We run laser welding cells in our own plants and repair them ourselves. We need 200 six-axis laser welding arms a year, each with its stand and laser head; control cabinet and laser source are separate.

1. Reach: 1,853 mm from the upright turning axis to the wrist centre.
2. Payload: 25 kg at the tool flange, laser head included, with its centre of gravity up to 100 mm ahead of the flange and 80 mm off its axis.
3. Seams lie on fixtures 900 mm above the floor and are welded from above. We want the full reach at that height.
4. The arm turns through at least 300° about its upright axis. Its three main axes reach at least 180°/s.
5. It returns to a taught point within 0.1 mm.
6. The head follows height differences of at least 60 mm along the beam while the arm stands still.
7. Tool flange: ISO 9409-1-63-4-M6, as on our other tools.
8. The laser (1,070 nm) arrives by fibre with a QBH plug. Nitrogen at 8 bar and cooling water are available. All these lines start at a fixed point on the cell wall, 2 m behind the arm.
9. Supply: 400 V three-phase, through the control cabinet.
10. The anchored feet fit within 850 x 850 mm. The whole machine weighs at most 500 kg.
11. The cells are dusty, with spatter and some splashed water. Rooms with live parts stay closed to both, and our fitters must be able to open and close them on site.
12. If an axis overruns its travel, small replaceable parts take the damage and the main structure does not.
13. We exchange a failed arm whole, by crane, with its stand left anchored.

# The design

**Where the shoulder has to be**

With the beam upright, the nozzle tip lies 340 mm below the flange centre, and the wrist centre 60 mm above it. A seam at 900 mm therefore puts the wrist at 1,300 mm. The stand is 680 high and the shoulder 610 above it, at 1,290 mm, so the arm stretches out level at its full reach. Bolted to the floor, the same arm would work 690 mm above its shoulder and lose about 144 mm of reach: 1,723 − √(1,723² − 690²).

Reach is 130 (shoulder offset) + 820 (lower arm) + √(865² + 260²) (elbow to wrist) = 1,853 mm.

**Layouts weighed**

| Question | Chosen | Rejected, and why |
|---|---|---|
| Lower arm | One arm beside the turret; the forearm folds past it | A fork: its second cheek adds weight to J2, which has 15 N m to spare |
| Wrist motors | In the forearm, driving through shafts | At the wrist: 3.3 kg moved out 0.46 m adds 15 N m to J3, which has 1 N m to spare |
| Motor and encoder leads | Through hollow J1 and J4 | A loop round the base, which needs slack for 340° |
| Fibre, gas and water | One bundle outside | Through J1: 32 mm of bundle beside 18 mm of leads does not fit the 43 mm bore |
| Following height | A slide that carries only the head | Moving the arm, which item 6 rules out |

**Six axes against their loads**

All six motors turn at up to 5,000 rpm and have brakes. "Available" is the rated output after gear losses.

| Axis | Gearing | Motor torque x ratio, N m | Available, N m | Weight asks, N m |
|---|---|---|---|---|
| J1 | spur 24:84, cycloidal 36.75 | 8 x 128.6 = 1,029 | 870 | none, upright |
| J2 | cycloidal 141 | 12 x 141 = 1,692 | 1,470 | 1,455 (estimate) |
| J3 | hypoid 3.5, cycloidal 32.5 | 6 x 113.8 = 683 | 580 | 579 (estimate) |
| J4 | belt 36:50, strain wave 50 | 1.27 x 69.4 = 88 | 66 | 64 (estimate) |
| J5 | spur 26:46, hypoid 40 | 1.27 x 70.8 = 90 | 60 | 57 |
| J6 | spur 26:46, hypoid 14, bevel 32:42 | 1.27 x 32.5 = 41 | 32 | 20 |

The J2 and J3 estimates carry the laser tool and another 25 kg at the flange, which is more than the brief asks. For J5 the payload's centre lies at √(200² + 80²) = 215 mm from the wrist centre: 25 x 9.81 x 0.215 = 53 N m, plus about 4 for the hand itself. J4 also turns the forearm, an estimated 21 kg whose centre lies about 80 mm below its axis. With the hand square to the forearm that makes 9.81 x √((25 x 0.2 + 0.4)² + (25 x 0.08 + 21 x 0.08)²) = 64 N m. For J6, 25 x 9.81 x 0.08 = 20 N m.

The strain wave unit carries 137 N m. That suits J4, but is a tenth of what J2 needs, so J1 to J3 get cycloidal reducers with their own main bearings. J2's brake holds 16 x 141 = 2,256 N m. J2 is the slowest main axis: 5,000 / 141 rpm is 213°/s, rated at 205.

**Pieces, materials and processes**

J2 and J3 have so little to spare that everything beyond the shoulder has to be light. The base does not move, so it can be iron. Two hundred a year suits sand casting and machining better than dies.

| Pieces | Material | Process, and what it asks of the shape |
|---|---|---|
| Stand | S235 | Sawn tube and laser-cut plate, welded; top faced from 25 to 23 mm afterwards |
| Base | Grey iron | Sand cast round cores, milled; 7 mm box walls |
| Turret, lower arm, elbow, forearm, wrist neck, tilting body, cast covers | A356 | Sand cast with draft; 2 to 3 mm stock on main joint faces |
| Spur gears for J1 and wrist | 16MnCr5 | Hobbed, case-hardened, ground in bore or pilot |
| Tool flange, stop pins | 42CrMo4 | Turned |
| Tool mount and head bodies | 6061-T6 | Milled or turned |
| Tie and hanger brackets | S355 | Laser-cut and bent |
| Gaskets, skirt seal | NBR, closed-cell foam | Laser-cut from self-adhesive sheet |

The lower arm is about 114 x 156 mm at its middle, with 9 mm walls. It bows outward, away from the folding forearm.

Motors, reducers, hypoid and bevel sets, bearings, shaft seals, slide, lenses and fibre socket are bought.

**An overrun that costs a pin**

J1, J2 and J3 each meet one steel pin in a urethane sleeve, 2° past their range. J2's peak torque presses on its pin with 3,600 / 0.15 = 24 kN. The pin's 20 mm neck is estimated to fold at 33 kN, so the motor alone leaves it straight and a crash folds it. With the stretched arm's weight behind the motor, (3,600 + 1,455) / 0.15 = 34 kN may fold it too. Its 32 mm shank sits 64 mm deep and spreads the load into the casting. A tapped end takes a puller. J4, J5 and J6 have no hard stops; only the controller limits them. Each needs a replaceable stop too, light enough for what J2 to J5 have in hand. J4 turns 200° each way and J6 270°, so theirs have to travel along: a fixed pin allows less than 360° in all.

**Leads that twist, and a bundle that hangs**

In J1 the leads are tied on the axis 500 mm apart. From mid-range they twist 170° each way, or 340° a metre. In J4 it is 200° on 354 mm, or 565° a metre, so the wrist encoders get thinner cables there. Both sets run loose in smooth guard tubes.

The process bundle runs from the wall to the lower arm, through a lined ring hung from the elbow, then through a ring at the tool. A damaged hose is changed without opening the arm.

**The head**

The slide has 70 mm of travel. It is rated at 250 N, and the whole tool, under 8 kg, weighs less than 79 N. A water-cooled block between carriage and head keeps heat off the slide.

The lenses are f 75 and f 200. Moving the fibre socket 2 mm shifts the focus by 2 x (200/75)² = 14 mm, so a knurled ring with 2 mm each way is enough. Four screws centre the beam in the nozzle. A needle valve throttles the nitrogen.

**Closed rooms**

Six covers each press a 1 mm gasket to 0.8 mm. The turret cover's skirt presses 10 mm foam to 7 mm. The gaskets are glued to one side, so they stay put when a cover comes off. The J3 and J4 motors stand in the open and have sealed plugs.

**Assembly and exchange**

1. Weld, face and drill the stand; fit its dowels.
2. Build the J1 drive into the base and bolt the base down.
3. Add turret, lower arm, elbow and forearm, with the reducers of J2 to J4.
4. Build wrist and wrist gearbox on the bench, then fit them.
5. Draw in the remaining leads, close the covers, zero the axes, mount the tool.

For an exchange, the tool and the lines come off and the arm is folded into its lifting pose, a failed axis with its load held and its brake released. Then an eye on the turret and two hoist rings on the base take the slings, and four M20 bolts come out. Two dowels locate the next arm.

**Check against the brief**

The model that follows is still without the changes I ask for here. All of them hold up its release: the stops of J1 and J4 to J6, the bundle, and a seal under the base.

| Need | Verdict |
|---|---|
| 1 Reach | Met: 1,853 mm |
| 2 Payload | J6 holds its weight, 20 of 32 N m; J2 to J5 to be worked out with the bundle's pull, then tested |
| 3 Height | Met: wrist within 10 mm of shoulder height |
| 4 Turn and speed | The joint turns 340°; whether the bundle is long enough for 300° has to be worked out. The slowest main axis, J2, is rated at 205°/s, but lifting 1,455 N m at 180°/s takes 4.6 kW and its motor is rated at 3 kW. J3's 579 N m take 1.8 kW, its motor's whole rating, and gear losses come on top. The short-time torque of both motors at that speed has to be confirmed |
| 5 Repeatability | To be tested |
| 6 Height following | Met: 70 mm |
| 7 Flange | Met: four M6 on a 63 mm circle, 40 mm centring bore, 6 mm pin hole |
| 8 Laser, gas, water | Connections met: QBH socket, hose fittings for gas and water; gas cover over the weld to be tested with the 1.5 mm nozzle |
| 9 Supply | Met: 400 V arm motors; the slide's 200 V motor needs its own amplifier in the cabinet |
| 10 Feet and mass | Feet met: 762 mm square; mass estimated at 447 kg, to be weighed |
| 11 Dust and splash | To be tested, after a seal is added between base and stand, where the model has bare metal faces |
| 12 Overrun | J2 and J3 to be tested once their crash energy is worked out; missed on J1, whose stop has nothing in hand, and on J4 to J6, which have no stops |
| 13 Exchange | The tool has to come off first; lift to be tested, after the proof of the hoist rings' pads. Does an arm without its tool still count as whole for you? |

Weak spots, each open until what it asks for is done:

- J2 and J3 have about 1% or less in hand in the heaviest case, J4 about 3% and J5 about 5%. Extra weight on the forearm, or the bundle's pull at the tool, uses it up. All four need new sums with weighed parts and that pull before release; an axis that falls short needs a stronger motor or less weight beyond it.
- A J1 runaway at top speed, full reach and full load brings an estimated 1,800 J, about all that its pin and brake can take. J1 needs a stop that takes clearly more; the pin's size and its load on base and turret have to be worked out.
- With J5 past 105°, a turning J6 can swing the head into the forearm. The controller's zone limit has to prevent it.
- Only the rubber stops the gasketed covers, so screw torque sets the squeeze. It has to be fixed for each cover and given to the fitters.
- Two of the three lifting points sit in the base's side wall and are pulled across their threads, with about 85 kg each. A fixed eye can stand askew to such a pull and bend, so these two are swivelling hoist rings, rated at 400 kg in every direction. Their pads still need proof for that direction.
- The bundle is exposed to spatter, and its slack hangs about 100 mm above the floor. It needs a spatter-proof sleeve that opens lengthwise, with a wider insert in the elbow's ring, and its slack has to be held up out of the fitters' way; the added pull on the arm has to be worked out.

design.py (build123d, millimetres) builds the pieces and their assembly, and ends with product, the parts list, where each made piece names the folder of its shop programs. Part 1 of 6:

FILE: design.py
"""Six-axis laser arm on its stand: reach 1,853 mm, payload 25 kg."""
import math
from bisect import bisect
from functools import cache
from itertools import accumulate
from typing import NamedTuple

from build123d import *


# ---------------------------------------------------------------- skeleton
STAND_H = 680
SHOULDER_X, SHOULDER_Z = 130, 610  # J1 to J2
LOWER_ARM = 820  # J2 to J3
ELBOW_RISE = 260  # J3 to the J4 line
FOREARM = 865  # J3 to the wrist centre, along J4
HAND = 100  # wrist centre to the tool flange
SWING, LEAN, DIP, ROLL = -31, -10, 36.5, -360 / 42

# Each link is drawn in its own frame: x forward, y along J2, z up.
BASE = Pos(0, 0, STAND_H)
TURRET = BASE * Rot(0, 0, SWING)
ARM = TURRET * Pos(SHOULDER_X, 0, SHOULDER_Z) * Rot(0, LEAN, 0)
ELBOW = ARM * Pos(0, 0, LOWER_ARM) * Rot(0, DIP - LEAN, 0)
FORE = ELBOW * Pos(0, 0, ELBOW_RISE) * Rot(ROLL, 0, 0)
WRIST = FORE * Pos(FOREARM, 0, 0)
FLANGE = WRIST * Rot(-ROLL, 0, 0)
TOOL = FLANGE * Pos(HAND, 0, 0) * Rot(0, -DIP, 0)  # z runs up the laser beam


# ---------------------------------------------------------------- shapes
def facing(way, x=0.0, y=0.0, z=0.0):
    """The plane at a point that looks along a link's axis. On "-y" its x and y are the link's x and z, on "+x" its y and z."""
    normal, across = {"+x": ((1, 0, 0), (0, 1, 0)), "-x": ((-1, 0, 0), (0, -1, 0)), "+y": ((0, 1, 0), (-1, 0, 0)),
                      "-y": ((0, -1, 0), (1, 0, 0)), "+z": ((0, 0, 1), (1, 0, 0)), "-z": ((0, 0, -1), (1, 0, 0))}[way]
    return Plane((x, y, z), x_dir=across, z_dir=normal)


def spin(at, angle):
    """A plane turned about its own normal."""
    return Plane(at.location * Rot(0, 0, angle))


def moved(at, x=0.0, y=0.0, z=0.0):
    return Plane(at.location * Pos(x, y, z))


def flipped(at, z=0.0):
    """The plane at height z that looks the other way; its y is mirrored."""
    return Plane(at.location * Pos(0, 0, z) * Rot(180, 0, 0))


def polar(r, angle, x=0.0, y=0.0):
    return x + r * math.cos(math.radians(angle)), y + r * math.sin(math.radians(angle))


def circle_of(d, count, first=0.0):
    return tuple(polar(d / 2, first + 360 * k / count) for k in range(count))


def grid(a, b, x=0.0, y=0.0):
    return tuple((x + i * a / 2, y + j * b / 2) for i, j in ((-1, -1), (1, -1), (1, 1), (-1, 1)))


def corner_arcs(corners, inset=0.0):
    """Start, middle and end of each rounded corner (x, y, r) of an anticlockwise polygon, drawn in by inset."""
    arcs = []
    for before, here, after in zip([corners[-1], *corners], corners, [*corners[1:], corners[0]]):
        point = Vector(here[:2])
        come, go = (point - Vector(before[:2])).normalized(), (Vector(after[:2]) - point).normalized()
        turn = math.atan2(come.cross(go).Z, come.dot(go))
        inward = Vector(-come.Y - go.Y, come.X + go.X).normalized()
        point += inward * (inset / math.cos(turn / 2))
        r = max(here[2] - math.copysign(1, turn) * inset, 0.5) if len(here) > 2 else 0
        leg = r * abs(math.tan(turn / 2))
        arcs.append((point - come * leg, point + inward * math.copysign(r / math.cos(turn / 2) - r, turn), point + go * leg))
    return arcs


def outline(corners, inset=0.0):
    arcs, edges = corner_arcs(corners, inset), []
    for (start, middle, end), (following, _, _) in zip(arcs, [*arcs[1:], arcs[0]]):
        if (end - start).length > 1e-6:
            edges.append(Edge.make_three_point_arc(start, middle, end))
        if (following - end).length > 1e-6:
            edges.append(Edge.make_line(end, following))
    return Wire(edges)


def slab(at, corners, z0, z1, inset=0.0):
    """A rounded polygon on a plane, extruded from z0 to z1."""
    return Solid.extrude(at.offset(z0) * Face(outline(corners, inset)), at.z_dir * (z1 - z0))


def drafted(at, corners, levels, edges=(0, 0)):
    """A rounded polygon lofted through levels (z, inset), with an edge radius at the first and the last."""
    solid = Solid.make_loft([at.offset(z) * outline(corners, inset) for z, inset in levels], ruled=True)
    for (z, _), radius in zip((levels[0], levels[-1]), edges):
        if radius:
            solid = solid.fillet(radius, [e for e in solid.edges() if abs(at.to_local_coords(e @ 0.5).Z - z) < 1e-3])
    return solid


def spun(at, profile):
    """An anticlockwise profile of corners (radius, z[, r]) revolved about a plane's normal."""
    section = Plane(at.origin, x_dir=at.x_dir, z_dir=-at.y_dir) * Face(outline(profile))
    return Solid.revolve(section, 360, Axis(at.origin, at.z_dir))


def rod(at, d, z0, z1, x=0.0, y=0.0, end_d=None):
    """A cylinder, or a cone that ends in end_d, square to a plane."""
    foot = Plane(at.from_local_coords((x, y, z0)), x_dir=at.x_dir, z_dir=at.z_dir * math.copysign(1, z1 - z0))
    return Solid.make_cylinder(d / 2, abs(z1 - z0), foot) if end_d is None else Solid.make_cone(d / 2, end_d / 2, abs(z1 - z0), foot)


def box_of(x0, x1, y0, y1, r=0.0):
    return [(x, y, r) if r else (x, y) for x, y in ((x0, y0), (x1, y0), (x1, y1), (x0, y1))]


def sector(r0, r1, a0, a1, x=0.0, y=0.0):
    """The corners of a lug between two radii and two angles."""
    return [(*polar(r, a, x, y), 4) for r, a in ((r0, a0), (r1, a0), (r1, (a0 + a1) / 2), (r1, a1), (r0, a1))]


def section(x, y0, y1, z0, z1, n, mid, slope):
    """The outline across X at x: y0 to y1 wide at height mid, z0 to z1 high; n says how full it is above and below. Both halves lean in from mid by slope, the draft."""
    y, half, edges = (y0 + y1) / 2, (y1 - y0) / 2, []
    for high, power in zip((z1 - mid, z0 - mid), n):
        lean = min(slope * abs(high), 0.6 * half)
        turns = [k * math.pi / 400 for k in range(401)]
        rise = [abs(math.sin(t)) ** (2 / power) if 0 < k < 400 else 0 for k, t in enumerate(turns)]
        fine = [Vector(x, y + (half - lean * r) * math.copysign(abs(math.cos(t)) ** (2 / power), math.cos(t)), mid + high * r) for t, r in zip(turns, rise)]
        run = [0, *accumulate((b - a).length for a, b in zip(fine, fine[1:]))]
        spots = [(bisect(run, s := run[-1] * k / 12) - 1, s) for k in range(1, 12)]
        points = [fine[0], *(fine[i] + (fine[i + 1] - fine[i]) * ((s - run[i]) / (run[i + 1] - run[i])) for i, s in spots), fine[-1]]
        ways = [Vector(0, -lean, way * high).normalized() * (run[-1] / 12) for way in (1, -1)]
        edges.append(Edge.make_spline(points, ways, parameters=list(range(13)), scale=False))
    return Wire(edges)


def even(rows, count=26):
    """Rows at even steps, on curves that pass through the given ones and never overshoot them."""
    steps = [math.hypot(b[0] - a[0], max(abs(v - u) for u, v in zip(a[1:5], b[1:5]))) for a, b in zip(rows, rows[1:])]
    rates = [[(v - u) / h for u, v in zip(a, b)] for a, b, h in zip(rows, rows[1:], steps)]
    slopes = [rates[0], *([2 * p * q / (p + q) if p * q > 0 else 0 for p, q in zip(a, b)] for a, b in zip(rates, rates[1:])), rates[-1]]
    out = []
    for i in range(count):
        s, k = i * sum(steps) / (count - 1), 0
        while k < len(steps) - 1 and s > steps[k]:
            s, k = s - steps[k], k + 1
        t, h = s / steps[k], steps[k]
        out.append([(1 + 2 * t) * (1 - t) ** 2 * a + t * (1 - t) ** 2 * h * p + t * t * (3 - 2 * t) * b + t * t * (t - 1) * h * q
                    for a, b, p, q in zip(rows[k], rows[k + 1], slopes[k], slopes[k + 1])])
    return out


def body(at, rows, wall=0.0):
    """A smooth solid along a plane's X through rows (x, y0, y1, z0, z1, n above, n below), parted at z = 0. With wall: the room inside."""
    return Solid.make_loft([at * section(x, y0 + wall, y1 - wall, z0 + wall, z1 - wall, (above, below), 0, math.tan(math.radians(2)))
                            for x, y0, y1, z0, z1, above, below in even(rows)])


# ---------------------------------------------------------------- machined features
# Each one is cut from the part being built and noted in FEATURES, from which the programs take their sizes.
FEATURES = []
# size: pitch, clearance hole, counterbore, head, hexagon socket (ISO 4762)
METRIC = {3: (0.5, 3.4, 6.5, 5.5, 2.5), 4: (0.7, 4.5, 8, 7, 3), 5: (0.8, 5.5, 10, 8.5, 4), 6: (1, 6.6, 11, 10, 5), 8: (1.25, 9, 15, 13, 6),
          10: (1.5, 11, 18, 16, 8), 12: (1.75, 13.5, 20, 18, 10), 20: (2.5, 22, 33, 30, 17)}
DRILL_POINT = math.tan(math.radians(20)) / 2  # length of a 140 degree point, in diameters
LEAD_IN = 0.5
CENTRE = ((0, 0),)


class Bolts(NamedTuple):
    """A set of cap screws. Their heads bear on the plane, and the thread begins grip below it."""
    at: Plane
    points: tuple
    size: int
    length: float
    grip: float

    def on(self, place):
        return self._replace(at=Plane(place * self.at.location))


def note(kind, at, **sizes):
    FEATURES.append(dict(sizes, kind=kind, at=at))


def face_off(at, corners, stock=6, cutter=50):
    """Mills a face flat, over its whole outline."""
    note("face", at, corners=corners, stock=stock, cutter=cutter)
    add(slab(at, corners, 0, stock), mode=Mode.SUBTRACT)


def square(size):
    return box_of(-size / 2, size / 2, -size / 2, size / 2)


def disc(d):
    return box_of(-d / 2, d / 2, -d / 2, d / 2, d / 2)


def pocket(at, corners, depth, cutter, above=0.0):
    note("pocket", at, corners=corners, depth=depth, cutter=cutter, above=above)
    add(slab(at, corners, -depth, above), mode=Mode.SUBTRACT)


def contoured(at, corners, depth, cutter=16):
    """A piece milled round from a block, from the plane down."""
    note("contour", at, corners=corners, depth=depth, cutter=cutter)
    add(slab(at, corners, -depth, 0))


def bore(at, d, depth, points=CENTRE, fit=False, cored=0.0, above=0.0):
    """A milled bore with a flat floor. A fit is finished to H7 and has a lead-in; cored is the hole that is already there."""
    note("bore", at, d=d, depth=depth, points=points, fit=fit, cored=cored, above=above)
    mouth = [(d / 2, -LEAD_IN), (d / 2 + LEAD_IN, 0)] if fit else [(d / 2, above)]
    add([spun(moved(at, *p), [(0, -depth), (d / 2, -depth), *mouth, (0, mouth[-1][1])]) for p in points], mode=Mode.SUBTRACT)


def drill(at, d, depth, points=CENTRE, flat=False, above=0.0):
    note("drill", at, d=d, depth=depth, points=points, flat=flat, above=above)
    add([spun(moved(at, *p), [(0, -depth - (not flat) * DRILL_POINT * d), (d / 2, -depth), (d / 2, above), (0, above)]) for p in points], mode=Mode.SUBTRACT)


def stepped_hole(at, points, d, depth, pilot, pilot_depth):
    note("drill", at, d=pilot, depth=pilot_depth, points=points, flat=False, above=0)
    add([spun(moved(at, *p), [(0, -pilot_depth - DRILL_POINT * pilot), (pilot / 2, -pilot_depth), (pilot / 2, -depth), (d / 2, -depth), (d / 2, 0), (0, 0)])
         for p in points], mode=Mode.SUBTRACT)


def tap(at, size, depth, points=CENTRE, pitch=None):
    pitch = pitch or METRIC[size][0]
    stepped_hole(at, points, size, depth, round(size - pitch + 0.01, 1), depth + 2 * pitch)
    note("tap", at, d=size, pitch=pitch, depth=depth, points=points)


def ream(at, d, depth, points=CENTRE):
    stepped_hole(at, points, d, depth, d - 0.2, depth + 1.5)
    note("ream", at, d=d, depth=depth, points=points)


def clearance_for(bolts, sunk=0.0):
    """Clearance holes, under counterbores or spot faces of that depth."""
    if sunk:
        drill(bolts.at, METRIC[bolts.size][2], 0, bolts.points, flat=True, above=sunk)
    drill(bolts.at, METRIC[bolts.size][1], bolts.grip + 0.5, bolts.points)


def threads_for(bolts, pitches=3):
    tap(bolts.at.offset(-bolts.grip), bolts.size, bolts.length - bolts.grip + pitches * METRIC[bolts.size][0], bolts.points)


def mastering_slot(at, r0, r1, angle, depth):
    """One on each side of a joint: a 6 mm gauge key lies in both when the joint stands at its zero."""
    pocket(spin(at, angle), box_of(r0, r1, -3, 3, 2.5), depth, 4)


def chamfered(profile, size):
    """An anticlockwise profile with every square outside corner chamfered."""
    out = []
    for before, here, after in zip([profile[-1], *profile], profile, [*profile[1:], profile[0]]):
        come, go = Vector(here) - Vector(before), Vector(after) - Vector(here)
        if here[0] > 0 and come.normalized().cross(go.normalized()).Z > 0.99 and min(come.length, go.length) > 1.9 * size:
            out += [tuple(Vector(here) - come.normalized() * size)[:2], tuple(Vector(here) + go.normalized() * size)[:2]]
        else:
            out.append(here)
    return out


def steps(*runs):
    """Profile points for diameters in a row, each (d, from, to)."""
    return [point for d, z0, z1 in runs for point in ((d / 2, z0), (d / 2, z1))]


def turned(outside, inside=None, edge=LEAD_IN):
    """A piece turned about Z. Both profiles rise in z; inside is left out on a solid one."""
    inside = inside or [(0, outside[0][1]), (0, outside[-1][1])]
    profile = chamfered([*outside, *inside[::-1]], edge)
    note("turn", Plane.XY, profile=profile)
    add(spun(Plane.XY, profile))


def thread(d, pitch, start, end, male):
    """A thread cut on the lathe, from its open end; it is drawn plain."""
    note("thread", Plane.XY, d=d, pitch=pitch, start=start, end=end, male=male)


def ring(d, outer, z0, z1):
    return spun(Plane.XY, [(d / 2, z0), (outer / 2, z0), (outer / 2, z1), (d / 2, z1)])


# DIN 6885 by shaft: key width and height, depth in the shaft, key length
KEYS = {12: (4, 4, 2.5, 12), 14: (5, 5, 3, 16), 19: (6, 6, 3.5, 18), 24: (8, 7, 4, 22)}


def keyway(d, z0, z1):
    """The keyway in a hub, toward +x."""
    width, height, depth, _ = KEYS[d]
    top = d / 2 - depth + height + 0.3
    note("keyway", Plane.XY, width=width, top=top, z0=z0, z1=z1)
    add(slab(Plane.XY, box_of(0, top, -width / 2, width / 2), z0, z1), mode=Mode.SUBTRACT)


def key_seat(d, z):
    width, _, depth, length = KEYS[d]
    pocket(facing("+x", d / 2, 0, z), box_of(-width / 2, width / 2, -length / 2, length / 2, width / 2), depth, width - 1)


def flank(teeth, module, radius, backlash):
    """Half the angle of a 20 degree involute tooth at a radius."""
    pitch, pressure = teeth * module / 2, math.radians(20)
    there = math.acos(min(pitch * math.cos(pressure) / radius, 1))
    return math.degrees((math.pi * module / 2 - backlash) / (2 * pitch) + math.tan(pressure) - pressure - math.tan(there) + there)


def spur_teeth(module, teeth, z0, z1):
    """Cuts the gaps of a spur gear; a tooth stands on +x."""
    backlash = 0.04 * module
    note("teeth", Plane.XY, module=module, teeth=teeth, z0=z0, z1=z1, backlash=backlash)
    root, tip = module * (teeth / 2 - 1.25), module * (teeth / 2 + 1.1)
    start = max(root + 0.2 * module, module * teeth / 2 * math.cos(math.radians(20)))
    half = [(r, 180 / teeth - flank(teeth, module, r, backlash)) for r in (root, start, (start + tip) / 2, tip)]
    left, right = ([Vector(*polar(r, 180 / teeth + side * a), z0) for r, a in half] for side in (-1, 1))
    gap = Face(Wire([Edge.make_line(left[0], left[1]), Edge.make_three_point_arc(*left[1:]), Edge.make_line(left[3], right[3]),
                     Edge.make_three_point_arc(*right[:0:-1]), Edge.make_line(right[1], right[0]), Edge.make_line(right[0], left[0])]))
    with PolarLocations(0, teeth):
        add(Solid.extrude(gap, (0, 0, z1 - z0)), mode=Mode.SUBTRACT)


def bevel_gap(module, teeth, mate, backlash=0.01):
    """Half a gap of a straight bevel gear at its large end, from root to tip: (radius, angle from the gap's middle, depth below the apex)."""
    cone = math.atan2(teeth, mate)
    virtual = teeth / math.cos(cone)
    points = []
    for rise in (-1.25, -0.8, -0.35, 0.1, 0.6, 1.15):
        half = flank(virtual, module, module * (virtual / 2 + rise), backlash) / math.cos(cone)
        points.append((module * (teeth / 2 + rise * math.cos(cone)), 180 / teeth - half, module * (mate / 2 - rise * math.sin(cone))))
    return points


def bevel_rim(module, teeth, mate, toe):
    """Heel root, heel tip and toe tip of the blank, with the apex at the origin."""
    cone = math.atan2(teeth, mate)
    root, tip = ((module * (teeth / 2 + rise * math.cos(cone)), -module * (mate / 2 - rise * math.sin(cone))) for rise in (-1.6, 1))
    return root, tip, (tip[0] * toe, tip[1] * toe)


def bevel_teeth(module, teeth, mate, toe):
    """Cuts the gaps of a straight bevel gear; a gap lies on +x."""
    half = bevel_gap(module, teeth, mate)
    points = [Vector(*polar(r, side * a), -depth) for side, run in ((1, half), (-1, half[::-1])) for r, a, depth in run]
    with PolarLocations(0, teeth):
        add(Solid.make_loft([Wire.make_polygon([p * scale for p in points]) for scale in (toe - 0.11, 1.14)], ruled=True), mode=Mode.SUBTRACT)


# ---------------------------------------------------------------- outer shapes of the castings, with their machining stock
STOCK = 3
PLAN, SIDE, FRONT = facing("+z"), facing("-y"), facing("+x")
GASKET_T, GASKET_GAP = 1, 0.8  # each cover over live parts squeezes a flat gasket by a fifth

FOOT, FOOT_T, FOOT_BOLTS = 464, 44, 410
BASE_REAR, BASE_HALF, BASE_BELT = -232, 184, 268  # the belt line is the widest, and the parting
NECK_R, NECK_Z, NECK_TOP, COLLAR_R, BASE_TOP = 166, 362, 404, 134, 428
PORT_X, PORT_R, PORT_Y, PORT_FLAT = 55, 160, -246, 152  # the port on the near side, cut flat under the turret
LOBE_R, LOBE_REACH, LOBE_ANGLE = 54, 164, -66  # it runs out in a lobe, low toward the front
PORT_RIM = 22
PORT = facing("-y", PORT_X, PORT_Y, BASE_BELT)
PORT_TOP = facing("+z", 125, -140, BASE_BELT + PORT_FLAT)
CAP_R, CAP_T, CAP_SEAT, HAND_HOLE = 86, 5, 47, 112  # a cap shuts the hand hole in the port's cover
CAP = PORT.offset(CAP_SEAT + GASKET_GAP)
PANEL = facing("-x", BASE_REAR - 4, 0, 182)
EARTH = facing("-y", -140, -BASE_HALF - 8, 78)
# The arm is lifted without its tool on three slings, with J1 at -90, the lower arm 60 back and the forearm folded. Each takes 85 kg:
# one at the eye on the turret, two at swivelling hoist rings on the base's far wall, which are pulled across their threads
LIFT_PADS = [facing("+y", x, BASE_HALF + 6, 225) for x in (-180, 210)]
TIE_SHELF = facing("-z", 0, 154, 38)  # inside the far wall, for the bracket that holds the leads on the axis of J1
FOOT_PINS = ((-210, -177), (210, 177))  # a round and a diamond dowel set the base on its stand


LOBE_HALF = math.degrees(math.acos((PORT_R - LOBE_R) / LOBE_REACH))  # half the lobe's arc


def port_plan():
    """The port's circle and its lobe, joined by their tangents."""
    half = (180 - LOBE_HALF) / 3
    return [(*polar(LOBE_REACH + LOBE_R / math.cos(math.radians(LOBE_HALF)), LOBE_ANGLE), LOBE_R),
            *[(*polar(PORT_R / math.cos(math.radians(half)), LOBE_ANGLE + LOBE_HALF + k * half), PORT_R) for k in (1, 3, 5)]]


def flat_topped(at, solid, height):
    return solid - slab(at, box_of(-PORT_R, PORT_R, height, 2 * PORT_R), -200, 200)


def base_shell(wall=0.0, bottom=30):
    """The box that swells up to the belt line, and its shoulder, which rounds off into the neck."""
    rows = [(bottom, BASE_REAR + 6, 204, BASE_HALF - 6, 16), (96, BASE_REAR + 4, 240, BASE_HALF - 4, 16),
            (BASE_BELT - wall / 3, BASE_REAR, 262, BASE_HALF, 16), (NECK_Z - wall / 3, -NECK_R - 1, NECK_R + 1, NECK_R + 1, NECK_R - 2)]
    return Solid.make_loft([PLAN.offset(z) * outline(box_of(x0, x1, -half, half, r), wall) for z, x0, x1, half, r in rows], ruled=True)


@cache
def skin_base():
    with BuildPart() as skin:
        add(base_shell())
        add(drafted(PLAN, box_of(-FOOT / 2, FOOT / 2, -FOOT / 2, FOOT / 2, 26), [(-STOCK, 0), (FOOT_T, 0)], (0, 4)))
        add(spun(PLAN, [(0, NECK_Z - 20), (NECK_R + 4, NECK_Z - 20), (NECK_R + 3, NECK_TOP - 16, 2), (NECK_R - 1.5, NECK_TOP - 16, 2), (NECK_R - 2, NECK_TOP, 6),
                        (COLLAR_R + 1, NECK_TOP, 4), (COLLAR_R, BASE_TOP + STOCK), (0, BASE_TOP + STOCK)]))
        add(flat_topped(PORT, drafted(PORT, port_plan(), [(-150, 50), (-108, 8), (-90, 0), (STOCK, 0)]), PORT_FLAT))
        add(rod(PORT_TOP, 22, -20, 2, end_d=20))
        add(spun(STOP_AT, [(0, -76), (38, -76), (36, 2, 6), (0, 2)]))  # boss of the stop pin
        add([rod(pad, 46, -14, 2, end_d=40) for pad in LIFT_PADS])
        add(slab(PANEL, box_of(-172, 172, -78, 78, 12), -20, STOCK))
        add(rod(EARTH, 36, -18, 2, end_d=30))
        add(slab(FRONT, box_of(-70, 70, BASE_BELT - 90, BASE_BELT - 6, 8), 248, 262.5))  # pad for the rating plate, on which it lies in the mill
    return skin.part


DECK_R, DECK_Z, DECK_TOP = 130, 431, 465
HUB_Y = -190  # both hubs of the lower arm seat on this plane
CHEEK_Y, WALL_Y = -186, -95  # the turret's faces toward the arm and toward the motor
J2_OUT = facing("-y", SHOULDER_X, HUB_Y, SHOULDER_Z)
TURRET_WALL = [(-78, 446, 8), (150, 446, 30), (200, 468, 30), (272, 468, 60), (272, 746, 132), (66, 746, 120), (-78, 630, 20)]
TURRET_WEB = [(-73, 442, 8), (125, 442, 8), (125, 720, 8), (40, 700, 60), (-73, 622, 12)]
TURRET_HOOD = [(-77, 474, 46), (271, 474, 58), (271, 745, 131), (66, 745, 119), (-77, 629, 48)]
HOOD_DEPTH, HOOD_DRAFT = 223, 14
RIBS_X, RIB_T, RIB_TOP = (-17, 64, 110), 20, 500  # with the land under them they carry the wall onto the deck
# The cover's skirt goes round the ribs and the guard tube along this line, and squeezes a foam strip on the land by 30%
SKIRT = [(-49, -110), (157.5, -110), (138, -10, 40), (76, 87, 30), (-49, 87, 20)]
LAND_Z, SKIRT_Z, FOAM_W, FOAM_T = 467, 474, 18, 10


class Stop(NamedTuple):
    neck: int
    proud: int
    shank: int
    seat: int
    recess: int  # the room in which the neck folds
    over: float  # the shank is so much larger than its bore in the lower arm, and stays tight when the casting is warm


# J1 to J3 each stop two degrees past their range, on a steel pin in a urethane sleeve. A crash folds the pin's neck, at 30, 33 and 23 kN, while its
# thick shank bears on the casting with 110 MPa at most. The pin is then drawn and renewed
LONG_STOP, SHORT_STOP = Stop(20, 37, 32, 64, 48, 0.06), Stop(16, 29, 28, 50, 38, 0.05)
STOP_SLEEVE, STOP_BLEND, STOP_WALL = 27, 2, 14
LUG_Y = -199  # top of the lugs that the pins of J2 and J3 meet
J2_LUGS = [sector(126, 170, first, last, SHOULDER_X, SHOULDER_Z) for first, last in ((-53, -40), (214, 230))]
GLAND_THREAD = (36, 1.5)  # each plug that is threaded through a wall passes this hole, and a split gland then shuts it
EYE = facing("+z", 172, -118, 748)
OUTLET = facing("-x", -80, -134, 578)  # the conduit leaves here
TURRET_PAD = facing("-y", 68, -192, 466)


@cache
def skin_turret():
    with BuildPart() as skin:
        add(spun(PLAN, [(0, DECK_Z - STOCK), (DECK_R, DECK_Z - STOCK), (DECK_R, DECK_TOP - 13, 4), (DECK_R - 10, DECK_TOP, 4), (0, DECK_TOP)]))
        add(drafted(SIDE, TURRET_WALL, [(-WALL_Y - STOCK, 0), (142, 2)], (0, 5)))
        add(drafted(SIDE, TURRET_WEB, [(100, 0), (182, 2)], (0, 5)))
        add(spun(J2_OUT, [(0, -60), (133, -60), (131, HUB_Y - CHEEK_Y + STOCK), (0, HUB_Y - CHEEK_Y + STOCK)]))
        add(slab(EYE, box_of(-52, 20, -22, 22, 8), -30, 2))
        add(slab(OUTLET, box_of(-34, 34, -36, 46, 8), -20, STOCK))
        add(drafted(TURRET_PAD, box_of(-50, 50, -22, 24, 6), [(-20, 0), (2, 1)]))
        add([drafted(SIDE, lug, [(root, 0), (-LUG_Y, 1)], (0, 2)) for lug, root in zip(J2_LUGS, (130, 176))])
        add(slab(PLAN, SKIRT, TURRET_WALL[0][1] + 1, LAND_Z, inset=-FOAM_W / 2))
        add([slab(FRONT, [(-110, 450), (tip, 450), (tip, DECK_TOP - 1), (-66, RIB_TOP, 30), (-110, RIB_TOP)], x, x + RIB_T) for x, tip in zip(RIBS_X, (-30, 40, -20))])
        add(drafted(SIDE, [(-14, 536, 4), (8, 544, 4), (2, 560, 4), (-20, 552, 4)], [(176, 0), (184, 1)], (0, 1)))  # label pad
        add(drafted(SIDE, box_of(140, 212, 458, 492, 5), [(130, 0), (172, 1.5)], (0, 3)))  # fixture pad
        add(drafted(SIDE, [(-138, 452, 8), (-70, 440, 4), (-70, 474, 4), (-138, 484, 12)], [(50, 0), (122, 2)], (0, 1.5)))  # lashing lug
    return skin.part


def hood_shape(wall=0.0):
    end = 0.75 * wall  # the wall thins away from the rim, so that it freezes toward the feeder
    levels = [(-WALL_Y + STOCK + bool(wall), wall), (-WALL_Y - HOOD_DEPTH + end, HOOD_DRAFT + end)]
    return drafted(SIDE, TURRET_HOOD, levels, (0, 27.5 - end))


# Rows along the lower arm: height, outer and inner side, back and front, fullness of front and back.
ARM_ROWS = [(-40, -262, -215, -62, 50, 2.4, 2.4), (10, -294, -203, -84, 90, 2.6, 2.8), (80, -308, -200, -90, 74, 2.8, 3.2),
            (170, -326, -210, -102, 48, 3, 3.6), (300, -344, -228, -125, 26, 3, 3.8), (450, -350, -236, -136, 20, 3, 3.8),
            (600, -338, -226, -130, 22, 3, 3.8), (710, -316, -206, -110, 38, 3, 3.6), (780, -294, -200, -90, 62, 2.8, 3.2),
            (835, -262, -210, -60, 46, 2.4, 2.4)]
ARM_ALONG = Plane((0, 0, 0), x_dir=(0, 0, 1), z_dir=(-1, 0, 0))
ARM_WALL = 9
LOW_HUB, TOP_HUB = facing("+y", 0, HUB_Y, 0), facing("+y", 0, HUB_Y, LOWER_ARM)
ARM_PADS = [Plane((-122, -306, 268), x_dir=(-0.17, 0, 1), z_dir=(-1, 0, -0.17)), Plane((-119, -290, 680), x_dir=(0.2, 0, 1), z_dir=(-1, 0, 0.2))]
ARM_STOPS = [(pin, facing("+y", x, CHEEK_Y - pin.proud, z))  # those of J2 and J3, sunk into the inner side
             for pin, (x, z) in ((LONG_STOP, polar(150, 117)), (SHORT_STOP, polar(126, -94, 0, LOWER_ARM)))]
OUTLET_DEPTH = 22  # the grease outlets of J2 and J3 lie so far behind the hubs' faces, and look the way the pads do
HUB_OUTLETS = [Plane(hub.offset(-OUTLET_DEPTH).origin + pad.z_dir * r, pad.x_dir, pad.z_dir) for hub, pad, r in zip((LOW_HUB, TOP_HUB), ARM_PADS, (111, 102))]
OUTLET_ANGLES = [math.degrees(math.atan2(pad.z_dir.Z, pad.z_dir.X)) for pad in ARM_PADS]
HUB_CAPS = ((100, 10), (72, 9))  # they shut the core holes against the reducers' grease


def arm_loft(rows, wall=0.0):
    return body(ARM_ALONG, [(z, y0, y1, -front, -back, n_back, n_front) for z, y0, y1, back, front, n_front, n_back in rows], wall)


@cache
def skin_lower_arm():
    with BuildPart() as skin:
        add(arm_loft(ARM_ROWS))
        add(spun(LOW_HUB, [(0, -92), (62, -92, 70), (112, -52, 40), (114, -12, 6), (121, -8, 2), (121, 2 + STOCK), (0, 2 + STOCK)]))
        notch = slab(SIDE, [(-20, -100), (110, -100), (110, -4), (-20, -57)], 150, 320) & slab(FRONT, [(-300, -98), (-200, -98), (-300, -13)], -30, 120)
        add(Solid.make_sphere(55, facing("-y", 38, -231, -24), angle1=0) - notch)  # the arm's ridge ends in a brow on the hub
        add(spun(TOP_HUB, [(0, -100), (48, -100, 6), (52, -80, 6), (102, -58, 30), (106, 2 + STOCK), (0, 2 + STOCK)]))
        add([rod(pad, 31, -40, 2, *p, end_d=27) for pad in ARM_PADS for p in bracket_bolts(pad).points])
        add([spun(seat, [(0, -pin.seat - 6), (pin.shank / 2 + STOP_WALL, -pin.seat - 6, 10), (pin.shank / 2 + STOP_WALL, 2, 3), (0, 2)]) for pin, seat in ARM_STOPS])
    return skin.part


BARREL_R, BARREL_Y = 106, -100  # the J3 barrel and its motor side
J3_OUT = facing("-y", 0, HUB_Y, 0)
ELBOW_SIDE, ELBOW_REAR, ELBOW_NOSE, DRUM_R = -160, 115, 272, 130
J4_LINE = facing("+x", 0, 0, ELBOW_RISE)
ELBOW_NECK = [(-20, -60, 20), (52, -90, 40), (208, 16, 50), (248, 72, 40), (268, 160, 20), (268, 200, 14), (126, 200, 14), (126, 80, 16), (-20, 84, 20)]
J3_LUG, LUG_ANGLES = [(BARREL_R - 8, -18, 4), (144, -18, 17), (144, 18, 17), (BARREL_R - 8, 18, 4)], (28, 4)  # one for each end of the range
FITTING_PAD, ELBOW_WEB = spin(facing("-y", 163, ELBOW_SIDE - 6, 92), 46), facing("-y", 97, -140, 92)
BELT_CENTRES, BELT_ANGLE = 209.7, -66
BELT_LINE = Plane(J4_LINE.origin, x_dir=(0, *polar(1, BELT_ANGLE)), z_dir=(1, 0, 0))  # its x runs from J4 to the motor
J4_MOTOR_X = 182
ELBOW_PAD = spin(facing("+x", 270, -136, 108), 90)  # the conduit ends under a saddle on the front of the neck
SADDLE_HOLES, SADDLE_T = 50, 2
ELBOW_TOP = facing("+z", 160, 0, ELBOW_RISE + DRUM_R + 2)


@cache
def skin_elbow():
    with BuildPart() as skin:
        add(drafted(SIDE, ELBOW_NECK, [(-BARREL_Y - STOCK, 0), (-ELBOW_SIDE, 2)], (0, 8)))
        add(drafted(SIDE, [(130, 100, 10), (246, 100, 10), (246, 240, 10), (130, 240, 10)], [(0, -2), (130, 1)]))
        add(slab(FRONT, [(-200, 120), (ELBOW_SIDE - 3, 120), (-84, 262), (-200, 262)], 0, 300), mode=Mode.SUBTRACT)
        add(spun(J3_OUT, [(0, HUB_Y - BARREL_Y - STOCK), (BARREL_R + 2, HUB_Y - BARREL_Y - STOCK), (BARREL_R, HUB_Y - CHEEK_Y + STOCK), (0, HUB_Y - CHEEK_Y + STOCK)]))
        add(spun(J4_LINE, [(0, ELBOW_REAR - STOCK), (DRUM_R, ELBOW_REAR - STOCK), (DRUM_R, 186, 60), (99, 260, 30), (97, ELBOW_NOSE + STOCK), (0, ELBOW_NOSE + STOCK)]))
        add(slab(BELT_LINE, box_of(0, BELT_CENTRES + 52, -56, 56, 44), ELBOW_REAR - STOCK, J4_MOTOR_X + STOCK))
        add(slab(ELBOW_TOP, box_of(-42, 42, -24, 24, 6), -24, 2))
        add(drafted(FITTING_PAD, [(-38, 0, 5), (-24, -17, 5), (24, -17, 5), (38, 0, 5), (24, 17, 5), (-24, 17, 5)], [(-16, 0), (2, 1.5)]))
        add(drafted(SIDE, [(30, 70, 4), (134, 70, 4), (134, 118, 4), (114, 103, 10), (30, 100, 4)], [(-BARREL_Y - STOCK, 0), (-ELBOW_WEB.origin.Y, 1)]))  # web
        add(drafted(SIDE, [(60, 68, 4), (140, 68, 6), (140, 124, 4), (123, 124, 4), (123, 85, 14), (60, 85, 4)], [(138, 0), (164, 1)], (0, 2)))  # rib along its foot
        add(drafted(spin(SIDE, 122), box_of(BARREL_R - 8, BARREL_R + 7, -22, 22, 4), [(-BARREL_Y + 4, 0), (178, 1)], (2, 2)))  # pad for the J3 witness mark
        add([drafted(spin(SIDE, angle), J3_LUG, [(150, -1), (-LUG_Y, 0)], (0, 2)) for angle in LUG_ANGLES])
        add(drafted(ELBOW_PAD, box_of(-35, 35, -12, 12, 10), [(-30, -2), (2, 0)]))
    return skin.part


FORE_REAR, FORE_FRONT, FORE_HALF, FORE_LOW = 300, 706, 75, -156
FORE_SIDE = [(FORE_REAR - STOCK, -98, 14), (342, FORE_LOW, 14), (FORE_FRONT + STOCK, FORE_LOW), (FORE_FRONT + STOCK, -40), (566, -40, 26), (534, 64, 20), (FORE_REAR - STOCK, 64)]
FORE_SECTION = [(-50, FORE_LOW - 0.5, 10), (50, FORE_LOW - 0.5, 10), (FORE_HALF - 3, -138, 10), (FORE_HALF, -56, 200), (FORE_HALF - 6, 61, 52),
                (6 - FORE_HALF, 61, 52), (-FORE_HALF, -56, 200), (3 - FORE_HALF, -138, 10)]
FORE_STEP, FORE_CORNER = 554, [(10, -38, 20), (150, -38), (150, 90), (-22, 90)]
SEAM_SLOPE = 7.5
SEAM = Plane(Pos(FORE_REAR, 0, -74) * Rot(0, SEAM_SLOPE, 0) * Rot(180, 0, 0))  # it looks into the cover
SEAM_LENGTH = 394


@cache
def forearm_box(wall=0.0):
    """Forearm and cover as one shape. The step is rounded off toward both sides."""
    with BuildPart() as skin:
        add(slab(SIDE, FORE_SIDE, -100, 100, wall))
        add(slab(FRONT, FORE_SECTION, 200, 800, wall), mode=Mode.INTERSECT)
        for side in (-1, 1):
            add(slab(Plane((FORE_STEP, side * 30, 0), x_dir=(0.8, side * 0.6, 0), z_dir=(side * 0.6, -0.8, 0)), FORE_CORNER, -110, 110, -wall), mode=Mode.SUBTRACT)
    return skin.part


NECK_REAR, NECK_HALF, NECK_DECK, NECK_PARTING = FORE_FRONT - FOREARM, 69, -72, -118
NECK_SIDE = [(NECK_REAR - STOCK, -155), (-70, -150, 40), (80, -124), (80, NECK_DECK + STOCK), (-62, NECK_DECK + STOCK, 6), (-70, -79, 6), (-104, -79, 20), (-118, -70, 20),
             (NECK_REAR + 16, -68, 3), (NECK_REAR + 14, -41, 3), (NECK_REAR - STOCK + 1, -41), (NECK_REAR - STOCK - 1, NECK_PARTING)]
NECK_PLAN = [(NECK_REAR - 40, -73), (-125, -73, 80), (-80, -NECK_HALF, 80), (73, -NECK_HALF, 62), (73, NECK_HALF, 62), (-80, NECK_HALF, 80), (-125, 73, 80), (NECK_REAR - 40, 73)]


@cache
def skin_wrist_neck():
    with BuildPart() as skin:
        add(slab(SIDE, NECK_SIDE, -100, 100))
        add(drafted(PLAN, NECK_PLAN, [(-160, 16), (NECK_PARTING, 0), (-30, 2)]), mode=Mode.INTERSECT)
    return skin.part


TILT_FOOT, TILT_R, TILT_FACE, RING_R = -63, 60, 58, 66
WRIST_BORE, TILT_BACK, TILT_FLOOR = 40, 17, 29.5  # J6 is open from end to end: the flange's sleeve runs back through the bevel gear and the ring's rear wall
SLEEVE_SEAL, FLANGE_SEAL = (45, 58, 7), (80, 100, 10)
NIPPLE = facing("+z", 46, 0, 71)


@cache
def skin_tilt_body():
    with BuildPart() as skin:
        add(spun(PLAN, [(0, TILT_FOOT - 2), (TILT_R, TILT_FOOT - 2), (TILT_R - 1, -43, 6), (40, -35, 20), (0, -35)]))
        add(spun(FRONT, [(0, TILT_BACK), (36, TILT_BACK, 20), (RING_R - 1, 26, 5), (RING_R, TILT_FACE + 2), (0, TILT_FACE + 2)]))
        add(drafted(SIDE, [(-34, -60, 4), (50, -60, 4), (50, 22, 4), (26, 22, 4), (16, -24, 26), (-34, -41, 4)], [(-46, 1.2), (0, 0), (46, 1.2)], (2.5, 2.5)))
        add(drafted(NIPPLE, box_of(-15, 13, -15, 15, 4), [(-12, 0), (2, 1)]))
    return skin.part


# ---------------------------------------------------------------- drives and their places
class Servo(NamedTuple):
    side: int
    pilot: int
    circle: int
    screw: int
    flange: int
    shaft: int
    shaft_length: int
    length: int
    end_screw: int
    sockets: int = 0  # their angle from its x
    cap: tuple = ()  # diameter and height of a low encoder cap


class Cycloid(NamedTuple):
    od: int
    pilot: int
    length: int
    lead: int  # from the output face back to the flange
    flange: int
    circle: int
    screw: int
    carrier: int
    out_circle: int
    out_screw: int
    sun: int
    crank_r: int
    bearing: tuple = ()  # of the input: bore, outside and width
    seats: tuple = ()  # where these bearings begin, from the output face
    outlet: float = 90  # the angle at which the grease leaves the carrier; it comes in at the back, opposite
    gears_in_front: bool = False  # the first stage lies in the carrier's output face, and a long input gear reaches through to it


LARGE, MEDIUM, SMALL = Servo(130, 110, 145, 8, 12, 24, 35, 180, 8), Servo(100, 95, 115, 8, 12, 19, 30, 170, 6, 22, (72, 18)), Servo(60, 50, 70, 5, 7, 14, 30, 112, 5)
LONG = LARGE._replace(length=200)
J1_GEAR = Cycloid(244, 200, 70, 18, 20, 224, 10, 170, 140, 12, 80, 60, (80, 100, 10), (-70, -15))
J2_GEAR = J1_GEAR._replace(length=80, out_circle=130, sun=36, crank_r=46, seats=(), outlet=OUTLET_ANGLES[0], gears_in_front=True)
J3_GEAR = Cycloid(190, 150, 70, 16, 16, 172, 8, 128, 96, 10, 28, 35, (25, 47, 12), (-70,), OUTLET_ANGLES[1])
SPIGOT = 2  # a carrier enters its link so far
COLLAR = 4  # from a motor's flange to the shoulder of its shaft
FIT, WIDE_FIT = 0.04, 0.08  # a pilot is so much smaller than its bore; the second is for turned ones of 50 and more
SHIM, THINNEST_SHIM = 0.5, 0.3  # each shim is chosen at assembly, from 0.3 to 0.7
TAPERS = {15: (35, 11.75, 11, 10), 20: (42, 15, 15, 12)}  # 30202 and 32004 by bore: outside, width in all, of the cone and of the cup

J1_OUT = PLAN.offset(DECK_Z + SPIGOT)
J1_MODULE, J1_TEETH = 2, (24, 84)
J1_CENTRES = J1_MODULE * sum(J1_TEETH) / 2
J1_MOTOR = spin(facing("+z", J1_CENTRES, 0, 313), -90)  # a motor's sockets look along its x
J1_FLOOR, J1_WHEEL = 325, PLAN.offset(328)
J1_TUBE, J1_TUBE_D, J1_TUBE_L = PLAN.offset(DECK_TOP - 4), 50 - WIDE_FIT, 160
J2_PLATE, PLATE_D, PLATE_PILOT, PLATE_T = flipped(J2_OUT, HUB_Y - WALL_Y), 198, 168, 14
J2_MOTOR = spin(J2_OUT.offset(HUB_Y - WALL_Y - PLATE_T), 180)
J3_TILT, J3_OFFSET, J3_REACH, J3_HEIGHT = 18, 24, 70, 62  # the motor lies across the axis, on a hypoid stage
J3_TOE, J3_HEEL = 30, 45  # the radii between which its ring gear has teeth
J3_CASE = flipped(spin(facing("-y", 0, BARREL_Y, 0), J3_TILT))
J3_SEAT = facing("+x", J3_REACH, J3_OFFSET, J3_HEIGHT)  # in the gear case
J3_MOTOR = spin(flipped(Plane(J3_CASE.location * J3_SEAT.location)), -90)
J3_RING_Z, J3_SPACER, J3_BEARING = J3_HEIGHT - 16.3, (-6, 40), (17, 40, 12)  # the ring gear runs between the reducer's input bearing and a 6203 in the gear case
J3_RING, J3_BOSS, J3_END = J3_CASE.offset(J3_RING_Z), J3_RING_Z + J3_SPACER[1], J3_SPACER[1] + J3_BEARING[2]
J4_UNIT, J4_OUTPUT, J4_INPUT = J4_LINE.offset(220), 30, -48
J4_MOTOR = spin(flipped(moved(BELT_LINE, BELT_CENTRES, 0, J4_MOTOR_X)), 180)
BELT_PITCH, BELT_W, BELT_T, BELT_X, PULLEY_TEETH = 5, 15, 1.7, 161.5, (36, 50)
ROLLER_D, ROLLER_THROW, ROLLER_AT = 32, 3, (135, 27.8)  # the tension roller, on an eccentric hub
ROLLER = flipped(moved(BELT_LINE, *ROLLER_AT), 173.5)
WRIST_MODULE, WRIST_TEETH = 1, (26, 46)
SHAFTS = ((25, -106), (-25, -112))  # J5 and J6, across the forearm
MOTOR_Y = 31.5
WRIST_MOTORS = tuple((math.copysign(MOTOR_Y, y), z + math.sqrt((WRIST_MODULE * sum(WRIST_TEETH) / 2) ** 2 - (MOTOR_Y - abs(y)) ** 2)) for y, z in SHAFTS)
CASE_REAR, CASE_FRONT, LID_T, CASE_TOP = 458, 492, 12, -34
CASE_OUTLINE = [(-48, -142, 10), (48, -136, 10), (63, -106, 10), (63, CASE_TOP, 3), (-63, CASE_TOP, 3), (-63, -112, 10)]
FORE_PAD, FORE_BOSS, FORE_BULKHEAD = 320, 328, 676  # seats of the screw heads on the forearm's end walls
FORE_ACCESS = FRONT.offset(532)  # two plugged holes in the step let a straight driver at the upper screws
# Each hypoid pinion runs in two taper roller bearings, back to back, which its nut preloads. The front shim sets the tooth contact, the rear one nips the cups.
PINION_SEAT, PINION_SPAN = -62, 50  # the shoulder in the neck, and the sleeve between the cups
PINION_FRONT = PINION_SEAT - SHIM - TAPERS[15][3]
PINION_REAR = PINION_FRONT - PINION_SPAN
PINION_NUT = PINION_REAR - TAPERS[15][1]
PINION_SEAL = (12, 24, 7)
COUPLING_X, COUPLING_L, COUPLING_HUB = 630, 40, 14
IDLER_CUPS, IDLER_END = (-81, -75), -117.5  # the J6 idler runs in a like pair, with a shim behind each of its gears
J5_BEARING = PLAN.offset(-86)
J5_RING, J6_RING = flipped(PLAN, SHAFTS[0][1] + 7.3), PLAN.offset(SHAFTS[1][1] - 7.3)
NECK_LID = Plane(Pos(0, 0, -133) * Rot(0, -10, 0) * Rot(180, 0, 0))
BEVEL_MODULE, BEVEL_TEETH, BEVEL_TOE, BEVEL_PILOT = 2.5, (32, 42), 0.82, 46
J6_JOURNAL, J6_SEAT, J6_SHOULDER = 70, 100, 91  # the crossed roller bearing of J6: bore, outside, and the shoulders on its outer ring
HYPOID_TEETH = {"J3 hypoid": (12, 42), "J5": (1, 40), "J6": (3, 42)}  # pinion and ring
RATIOS = {"J1": 36.75, "J2": 141, "J3": 32.5, "J4": 50, **{name: wheel / pinion for name, (pinion, wheel) in HYPOID_TEETH.items()}}

# the tool, in its own frame
BEAM_X, SLIDE_X, TABLE_X, GUSSET_Y, GUSSET_T = 290, 150, 205, 8, 12
HEAD = facing("+z", BEAM_X)
HOLDER_TOP, HOLDER_LOW, HOLDER_R = -55, -118, 32
BLOCK_FRONT, BLOCK_LOW, BLOCK_HALF, BLOCK_WEB = 246, -160, 44, 12  # a water-cooled block between the carriage and the holder keeps the head's heat off the slide
WATER_X, WATER_DEPTH = 230, 55
BLOCK_PORTS = [spin(facing("-y", WATER_X, -BLOCK_HALF, z), 62) for z in (-124, -146)]
BLOCK_PLUG = facing("-z", WATER_X, WATER_DEPTH - BLOCK_HALF - 3, BLOCK_LOW)  # it shuts the cross way
GAS_VALVE, VALVE_T, VALVE_L = facing("-y", 264, -HOLDER_R, -96), 22, 76
HOLDER_NOSE = facing("+x", BEAM_X + 37, 0, (HOLDER_TOP + HOLDER_LOW) / 2)
HEAD_LOCKS = [facing("-y", BEAM_X, -HOLDER_R, z) for z in (-80, -106)]  # two thumb screws keep the head from turning in its holder
RING_AT, RING_BORE = (92, 44), 52
ADAPTER = FRONT.offset(HAND)
STEM_D, STEM_L, STEM_FLAT = 38, 140, 60
HANGER_AT, HANGER_RISE, HANGER_T, CLAMP_DROP = (-20, -184), 126, 5, 284  # from the pad on the elbow
LINK_D, LINK_PROUD, LINK_THREAD, LINK_FLAT, LINK_EYE = 8, 15, 30, 22, 10  # the link: its end above the bracket's underside, and its hole from the flat end
LINK_T = 0.4 * LINK_D
CLAMP_BORE, CLAMP_STRAP, CLAMP_W, STRAP_T, CLAMP_EARS = 56, 62, 22, 2, 50  # the lined ring
LINK_L = LINK_PROUD + CLAMP_DROP - CLAMP_EARS + LINK_EYE
EAR_BOLTS = [Bolts(facing("-y", 0, -STRAP_T - extra, z), CENTRE, 6, 16, 2 * STRAP_T + extra) for z, extra in ((CLAMP_EARS, LINK_T), (-CLAMP_EARS, 0))]
BOARD = spin(flipped(moved(PANEL, 96, 0), -8), 90)
BOARD_SIZE, BOARD_HOLES = (104, 56), grid(94, 46)
PANEL_T = 8


def carrier_points(g):
    return tuple(polar(g.out_circle / 2, 60 + 120 * k + a * math.degrees(3.6 * g.out_screw / g.out_circle)) for k in range(3) for a in (-1, 0, 1))


def case_bolts(g, out, length):
    return Bolts(out.offset(-g.lead), circle_of(g.circle, 12, 15), g.screw, length, g.flange)


def motor_bolts(m, at, length):
    return Bolts(flipped(at, -m.flange), circle_of(m.circle, 4, 45), m.screw, length, m.flange)


def bracket_bolts(at):
    return Bolts(at.offset(BRACKET_T), ((-BRACKET_HOLES / 2, 0), (BRACKET_HOLES / 2, 0)), 6, 12, BRACKET_T)


def wrist_motor(k):
    return spin(moved(FRONT, *WRIST_MOTORS[k], CASE_REAR), 90)


BRACKET_T, BRACKET_HOLES = 3, 76
TURRET_TIE = spin(facing("+y", 14, WALL_Y, 559), -90)
AXIS_TIE = spin(flipped(TIE_SHELF, BRACKET_T), 180)

DRUM = facing("-x", 168, 0, ELBOW_RISE)  # the floor behind the belt cover, where the wrist's harness is plugged to the arm's
ELBOW_TIES = [spin(moved(spin(DRUM, angle), 82), 90) for angle in (0, 150)]
BASE_TIE = flipped(moved(PANEL, 0, -37))
STOP_AT = facing("+z", 157, 0, NECK_TOP - 2)
STOP_LOCK = Plane(STOP_AT.location * Rot(0, 0, 35) * facing("+x", 37, 0, -20).location)  # in grey iron the pin is a slip fit, held by a set screw
DOG_HEEL, DOG_HALF, DOG_T = -92, 38, 16
J1_ZERO = facing("+z", -154, 0, STOP_AT.origin.Z)  # a 6 mm mastering pin drops through the dog into the base
HOOD_GRIP, HOOD_POINTS = 70, ((-56, 495), (168, 486), (248, 498), (244, 671), (100, 732), (-64, 612))
SEAM_POINTS = tuple((x, y) for x in (14, 228, 362) for y in (-65, 65))
BELT_COVER_POINTS = (*(polar(DRUM_R - 7, a) for a in (45, 100, 155, -155, -100, -45)), (185, -49), (185, 49), (BELT_CENTRES + 45, 0))

BASE_BOLTS = Bolts(PLAN.offset(FOOT_T + 1), grid(FOOT_BOLTS, FOOT_BOLTS), 20, 65, FOOT_T + 1)
LOBE_SCREWS = (polar(LOBE_REACH + LOBE_R - PORT_RIM / 2, LOBE_ANGLE),
               *(polar(run, LOBE_ANGLE + side * (LOBE_HALF - 90), *polar(PORT_R - PORT_RIM / 2, LOBE_ANGLE + side * LOBE_HALF)) for side, run in ((-1, 24), (1, 48))))
PORT_BOLTS = Bolts(PORT.offset(12), (*circle_of(2 * PORT_R - PORT_RIM, 8, 22.5)[:5], *LOBE_SCREWS), 8, 25, 12 + GASKET_GAP)
CAP_BOLTS = Bolts(CAP.offset(CAP_T), circle_of(142, 3, 90), 5, 16, CAP_T + GASKET_GAP)
PANEL_BOLTS = Bolts(PANEL.offset(PANEL_T), (*grid(324, 136), *grid(110, 136)), 6, 20, PANEL_T + GASKET_GAP)
SOCKET_BOLTS = Bolts(PANEL.offset(PANEL_T + 4), grid(130, 32, -4, 4), 4, 10, 4)
BATTERY_BOLTS = Bolts(PANEL.offset(PANEL_T + 4), grid(50, 104, -112, 0), 4, 10, 4)
BOARD_BOLTS = Bolts(BOARD.offset(1.6), BOARD_HOLES, 3, 6, 1.6)
EARTH_WASHER = 0.8
EARTH_BOLT = Bolts(EARTH.offset(2.6), CENTRE, 8, 12, 2.6)
DOG_BOLTS = Bolts(PLAN.offset(DECK_TOP - 2), ((-106, -22), (-106, 22)), 12, 30, DECK_TOP - 2 - DECK_Z - DOG_T)
J1_CASE_BOLTS, J2_CASE_BOLTS, J3_CASE_BOLTS = case_bolts(J1_GEAR, J1_OUT, 35), case_bolts(J2_GEAR, J2_OUT, 40), case_bolts(J3_GEAR, J3_OUT, 30)
J1_WHEEL_BOLTS = Bolts(flipped(J1_WHEEL, 6), circle_of(68, 6), 5, 20, 10)
TURRET_BOLTS = Bolts(J1_OUT.offset(20), carrier_points(J1_GEAR), 12, 40, 20)
J1_TUBE_BOLTS = Bolts(J1_TUBE.offset(4), circle_of(68, 3), 5, 12, 4)
J2_ARM_BOLTS = Bolts(flipped(J2_OUT, -J2_GEAR.length), carrier_points(J2_GEAR), 12, 100, J2_GEAR.length)
J3_ARM_BOLTS = Bolts(flipped(J3_OUT, -J3_GEAR.length), carrier_points(J3_GEAR), 10, 90, J3_GEAR.length)
J2_PLATE_BOLTS = Bolts(J2_PLATE.offset(PLATE_T), circle_of(184, 8, 22.5), 6, 25, PLATE_T)
HOOD_BOLTS = Bolts(facing("+y", 0, WALL_Y + HOOD_GRIP), tuple((-x, z) for x, z in HOOD_POINTS), 6, 80, HOOD_GRIP)
J3_GEAR_CASE_BOLTS = Bolts(J3_CASE.offset(8), tuple(polar(94, a) for a in (110, 155, 200, 245, 290, 325)), 6, 20, 8)
J3_DOWELS = tuple(polar(94, a) for a in (132, 308))
J4_UNIT_BOLTS = Bolts(J4_UNIT.offset(14), circle_of(158, 12), 6, 25, 14)
J4_RING_AT = FRONT.offset(J4_UNIT.origin.X + J4_OUTPUT)
J4_RING_L = FORE_REAR - J4_RING_AT.origin.X
J4_RING_BOLTS = Bolts(J4_RING_AT.offset(12), circle_of(88, 12), 6, 20, 12)
J4_TUBE_BOLTS = Bolts(J4_RING_AT.offset(16), circle_of(56, 3), 4, 10, 4)
FOREARM_BOLTS = Bolts(FRONT.offset(FORE_PAD), ((-34, -59), (-16, -63), (16, -63), (34, -59)), 8, 35, FORE_PAD - FORE_REAR)
FOREARM_TOP_BOLTS = Bolts(FRONT.offset(FORE_BOSS), (polar(48, 75), polar(48, 105)), 8, 45, FORE_BOSS - FORE_REAR)
J4_PILOT, J4_PIN_ANGLE = 72, 15
J4_PIN = (polar(50, J4_PIN_ANGLE),)  # one on each face of the output ring
BELT_COVER = flipped(BELT_LINE, ELBOW_REAR - GASKET_GAP)
BELT_COVER_BOLTS = Bolts(BELT_COVER.offset(3), BELT_COVER_POINTS, 5, 12, 3 + GASKET_GAP)
HANGER_BOLTS = Bolts(ELBOW_TOP.offset(HANGER_T), grid(56, 24), 6, 16, HANGER_T)
SADDLE_BOLTS = Bolts(ELBOW_PAD.offset(SADDLE_T), ((-SADDLE_HOLES / 2, 0), (SADDLE_HOLES / 2, 0)), 6, 12, SADDLE_T)
COVER_BOLTS = Bolts(SEAM.offset(10), SEAM_POINTS, 5, 20, 10)
LID_BOLTS = Bolts(FRONT.offset(CASE_FRONT + LID_T), ((56, -72), (-56, -80), (0, -58), (4, -131)), 5, 20, LID_T)
LID_DOWELS = ((55, -56), (-55, -64))
LID_FOOT_BOLTS = Bolts(facing("-z", 519, 0, CASE_TOP - 10), ((0, -40), (0, 0), (0, 40)), 6, 20, 10)
SHELF, FOOT_DOWELS = LID_FOOT_BOLTS.at.offset(-LID_FOOT_BOLTS.grip), ((11, -38), (11, 38))
NECK_TOP_BOLTS = Bolts(FRONT.offset(NECK_REAR + 12), ((-50, -54), (0, -54), (50, -54)), 8, 25, 12)
NECK_LOW_BOLTS = Bolts(facing("-x", FORE_BULKHEAD - FOREARM), ((-50, -112), (50, -112)), 8, 45, FORE_FRONT - FORE_BULKHEAD)
NECK_DOWELS = ((-54, -84), (54, -84))
J5_BEARING_BOLTS = Bolts(J5_BEARING.offset(9.6), circle_of(105, 8), 5, 20, 9.6)
J5_RING_BOLTS = Bolts(flipped(PLAN, -92), circle_of(65, 8), 5, 30, 21)
J5_HUB_BOLTS = Bolts(flipped(PLAN, TILT_FOOT - 2.6), circle_of(102, 8)[1:], 5, 12, 2.6)
NECK_LID_BOLTS = Bolts(NECK_LID.offset(4), circle_of(112, 6, 30), 4, 12, 4)
J6_CAP_BOLTS = Bolts(FRONT.offset(86), circle_of(121, 6), 4, 35, 86 - TILT_FACE)
BEVEL_BOLTS = Bolts(flipped(FRONT, 48), circle_of(57, 6), 6, 25, 16)
FLANGE_CIRCLE = 63  # ISO 9409-1-63-4-M6
ADAPTER_BOLTS = Bolts(ADAPTER.offset(10), circle_of(FLANGE_CIRCLE, 4, 45), 6, 20, 10)
FLANGE_PIN = ((0, FLANGE_CIRCLE / 2),)
STEM_BOLTS = Bolts(facing("-y", 0, -10), tuple(polar(s, -DIP) for s in (85, 122)), 8, 30, 10 + GUSSET_Y)
SLIDE_PLATE_BOLTS = Bolts(FRONT.offset(SLIDE_X - 6), tuple((GUSSET_Y + GUSSET_T / 2, z) for z in (-70, -120, -170)), 5, 16, 4)
SLIDE_BOLTS = Bolts(facing("-x", SLIDE_X - 10), grid(52, 70, 0, -85), 4, 16, 10)
BLOCK_BOLTS = Bolts(FRONT.offset(TABLE_X + 33), grid(74, 40, 0, (HOLDER_TOP + HOLDER_LOW) / 2), 5, 40, 33)
HOLDER_BOLTS = Bolts(facing("-x", BLOCK_FRONT - BLOCK_WEB), grid(32, 30, 0, (HOLDER_TOP + HOLDER_LOW) / 2), 5, 20, BLOCK_WEB)
VALVE_BOLTS = Bolts(GAS_VALVE.offset(VALVE_T), ((-8, 10), (8, -14)), 4, 30, VALVE_T)
GUARD_BOLTS = Bolts(HOLDER_NOSE.offset(3), ((0, -20), (0, 20)), 4, 10, 3)
RING_BOLTS = Bolts(facing("+y", 0, GUSSET_Y + GUSSET_T + 6), ((-106, -42), (-126, -42)), 5, 16, 6)
SENSOR_BOLTS = Bolts(facing("-y", 0, GUSSET_Y), ((108, -146), (126, -146)), 4, 20, GUSSET_T)
J4_PULLEY_BOLTS = Bolts(flipped(J4_UNIT, J4_INPUT - 12), circle_of(55, 6), 4, 16, 12)
ROLLER_BOLT = Bolts(ROLLER.offset(21), ((-ROLLER_THROW, 0),), 6, 30, 21)
HOOD_FRONT = Plane((TURRET_HOOD[1][0] - HOOD_DRAFT * 0.3, WALL_Y - STOCK + (HOOD_DEPTH + STOCK) * 0.3, 540), x_dir=(0, 0, 1), z_dir=(HOOD_DEPTH + STOCK, HOOD_DRAFT, 0))
BLANKING_BOLT = Bolts(HOOD_FRONT.offset(-1), CENTRE, 6, 10, 0)
BASE_BLANKS = [Bolts(moved(PORT, -21, 120, 30), CENTRE, 6, 10, 0), Bolts(PORT_TOP, CENTRE, 6, 10, 0)]  # two more, in the base cover and on its port
LUG_PLUGS = [moved(SIDE, *polar(123, angle), -LUG_Y - 1) for angle in LUG_ANGLES]  # flush plugs close the tappings for a stop block
TILT_PLUG = facing("-y", 18, -46, -30)  # and one for a mastering fixture
# The gear rooms of J1, J2, J3 and the wrist neck each have a grease inlet and an outlet; their joint faces take liquid gasket.
# The reducers, the motors and the J5 bearing come with their own seals. The wrist's spur gears are packed for life between sealed bearings, and its bevel gears have a nipple.
J1_INLET = facing("-y", 0, -103, 335), CENTRE
J1_OUTLET = facing("+y", 0, DECK_R - 2, 442), CENTRE  # in the turret, above the reducer: the grease rises through it and drives the air out
# J2 and J3 are filled on the motor's side, and the grease passes their reducers to the outlets in the lower arm's hubs
J3_INLET = J3_CASE.offset(J3_HEIGHT + 54.5), ((-25, 40),)
NECK_PORTS = NECK_LID.offset(8.5), ((-26, -30), (26, 30))
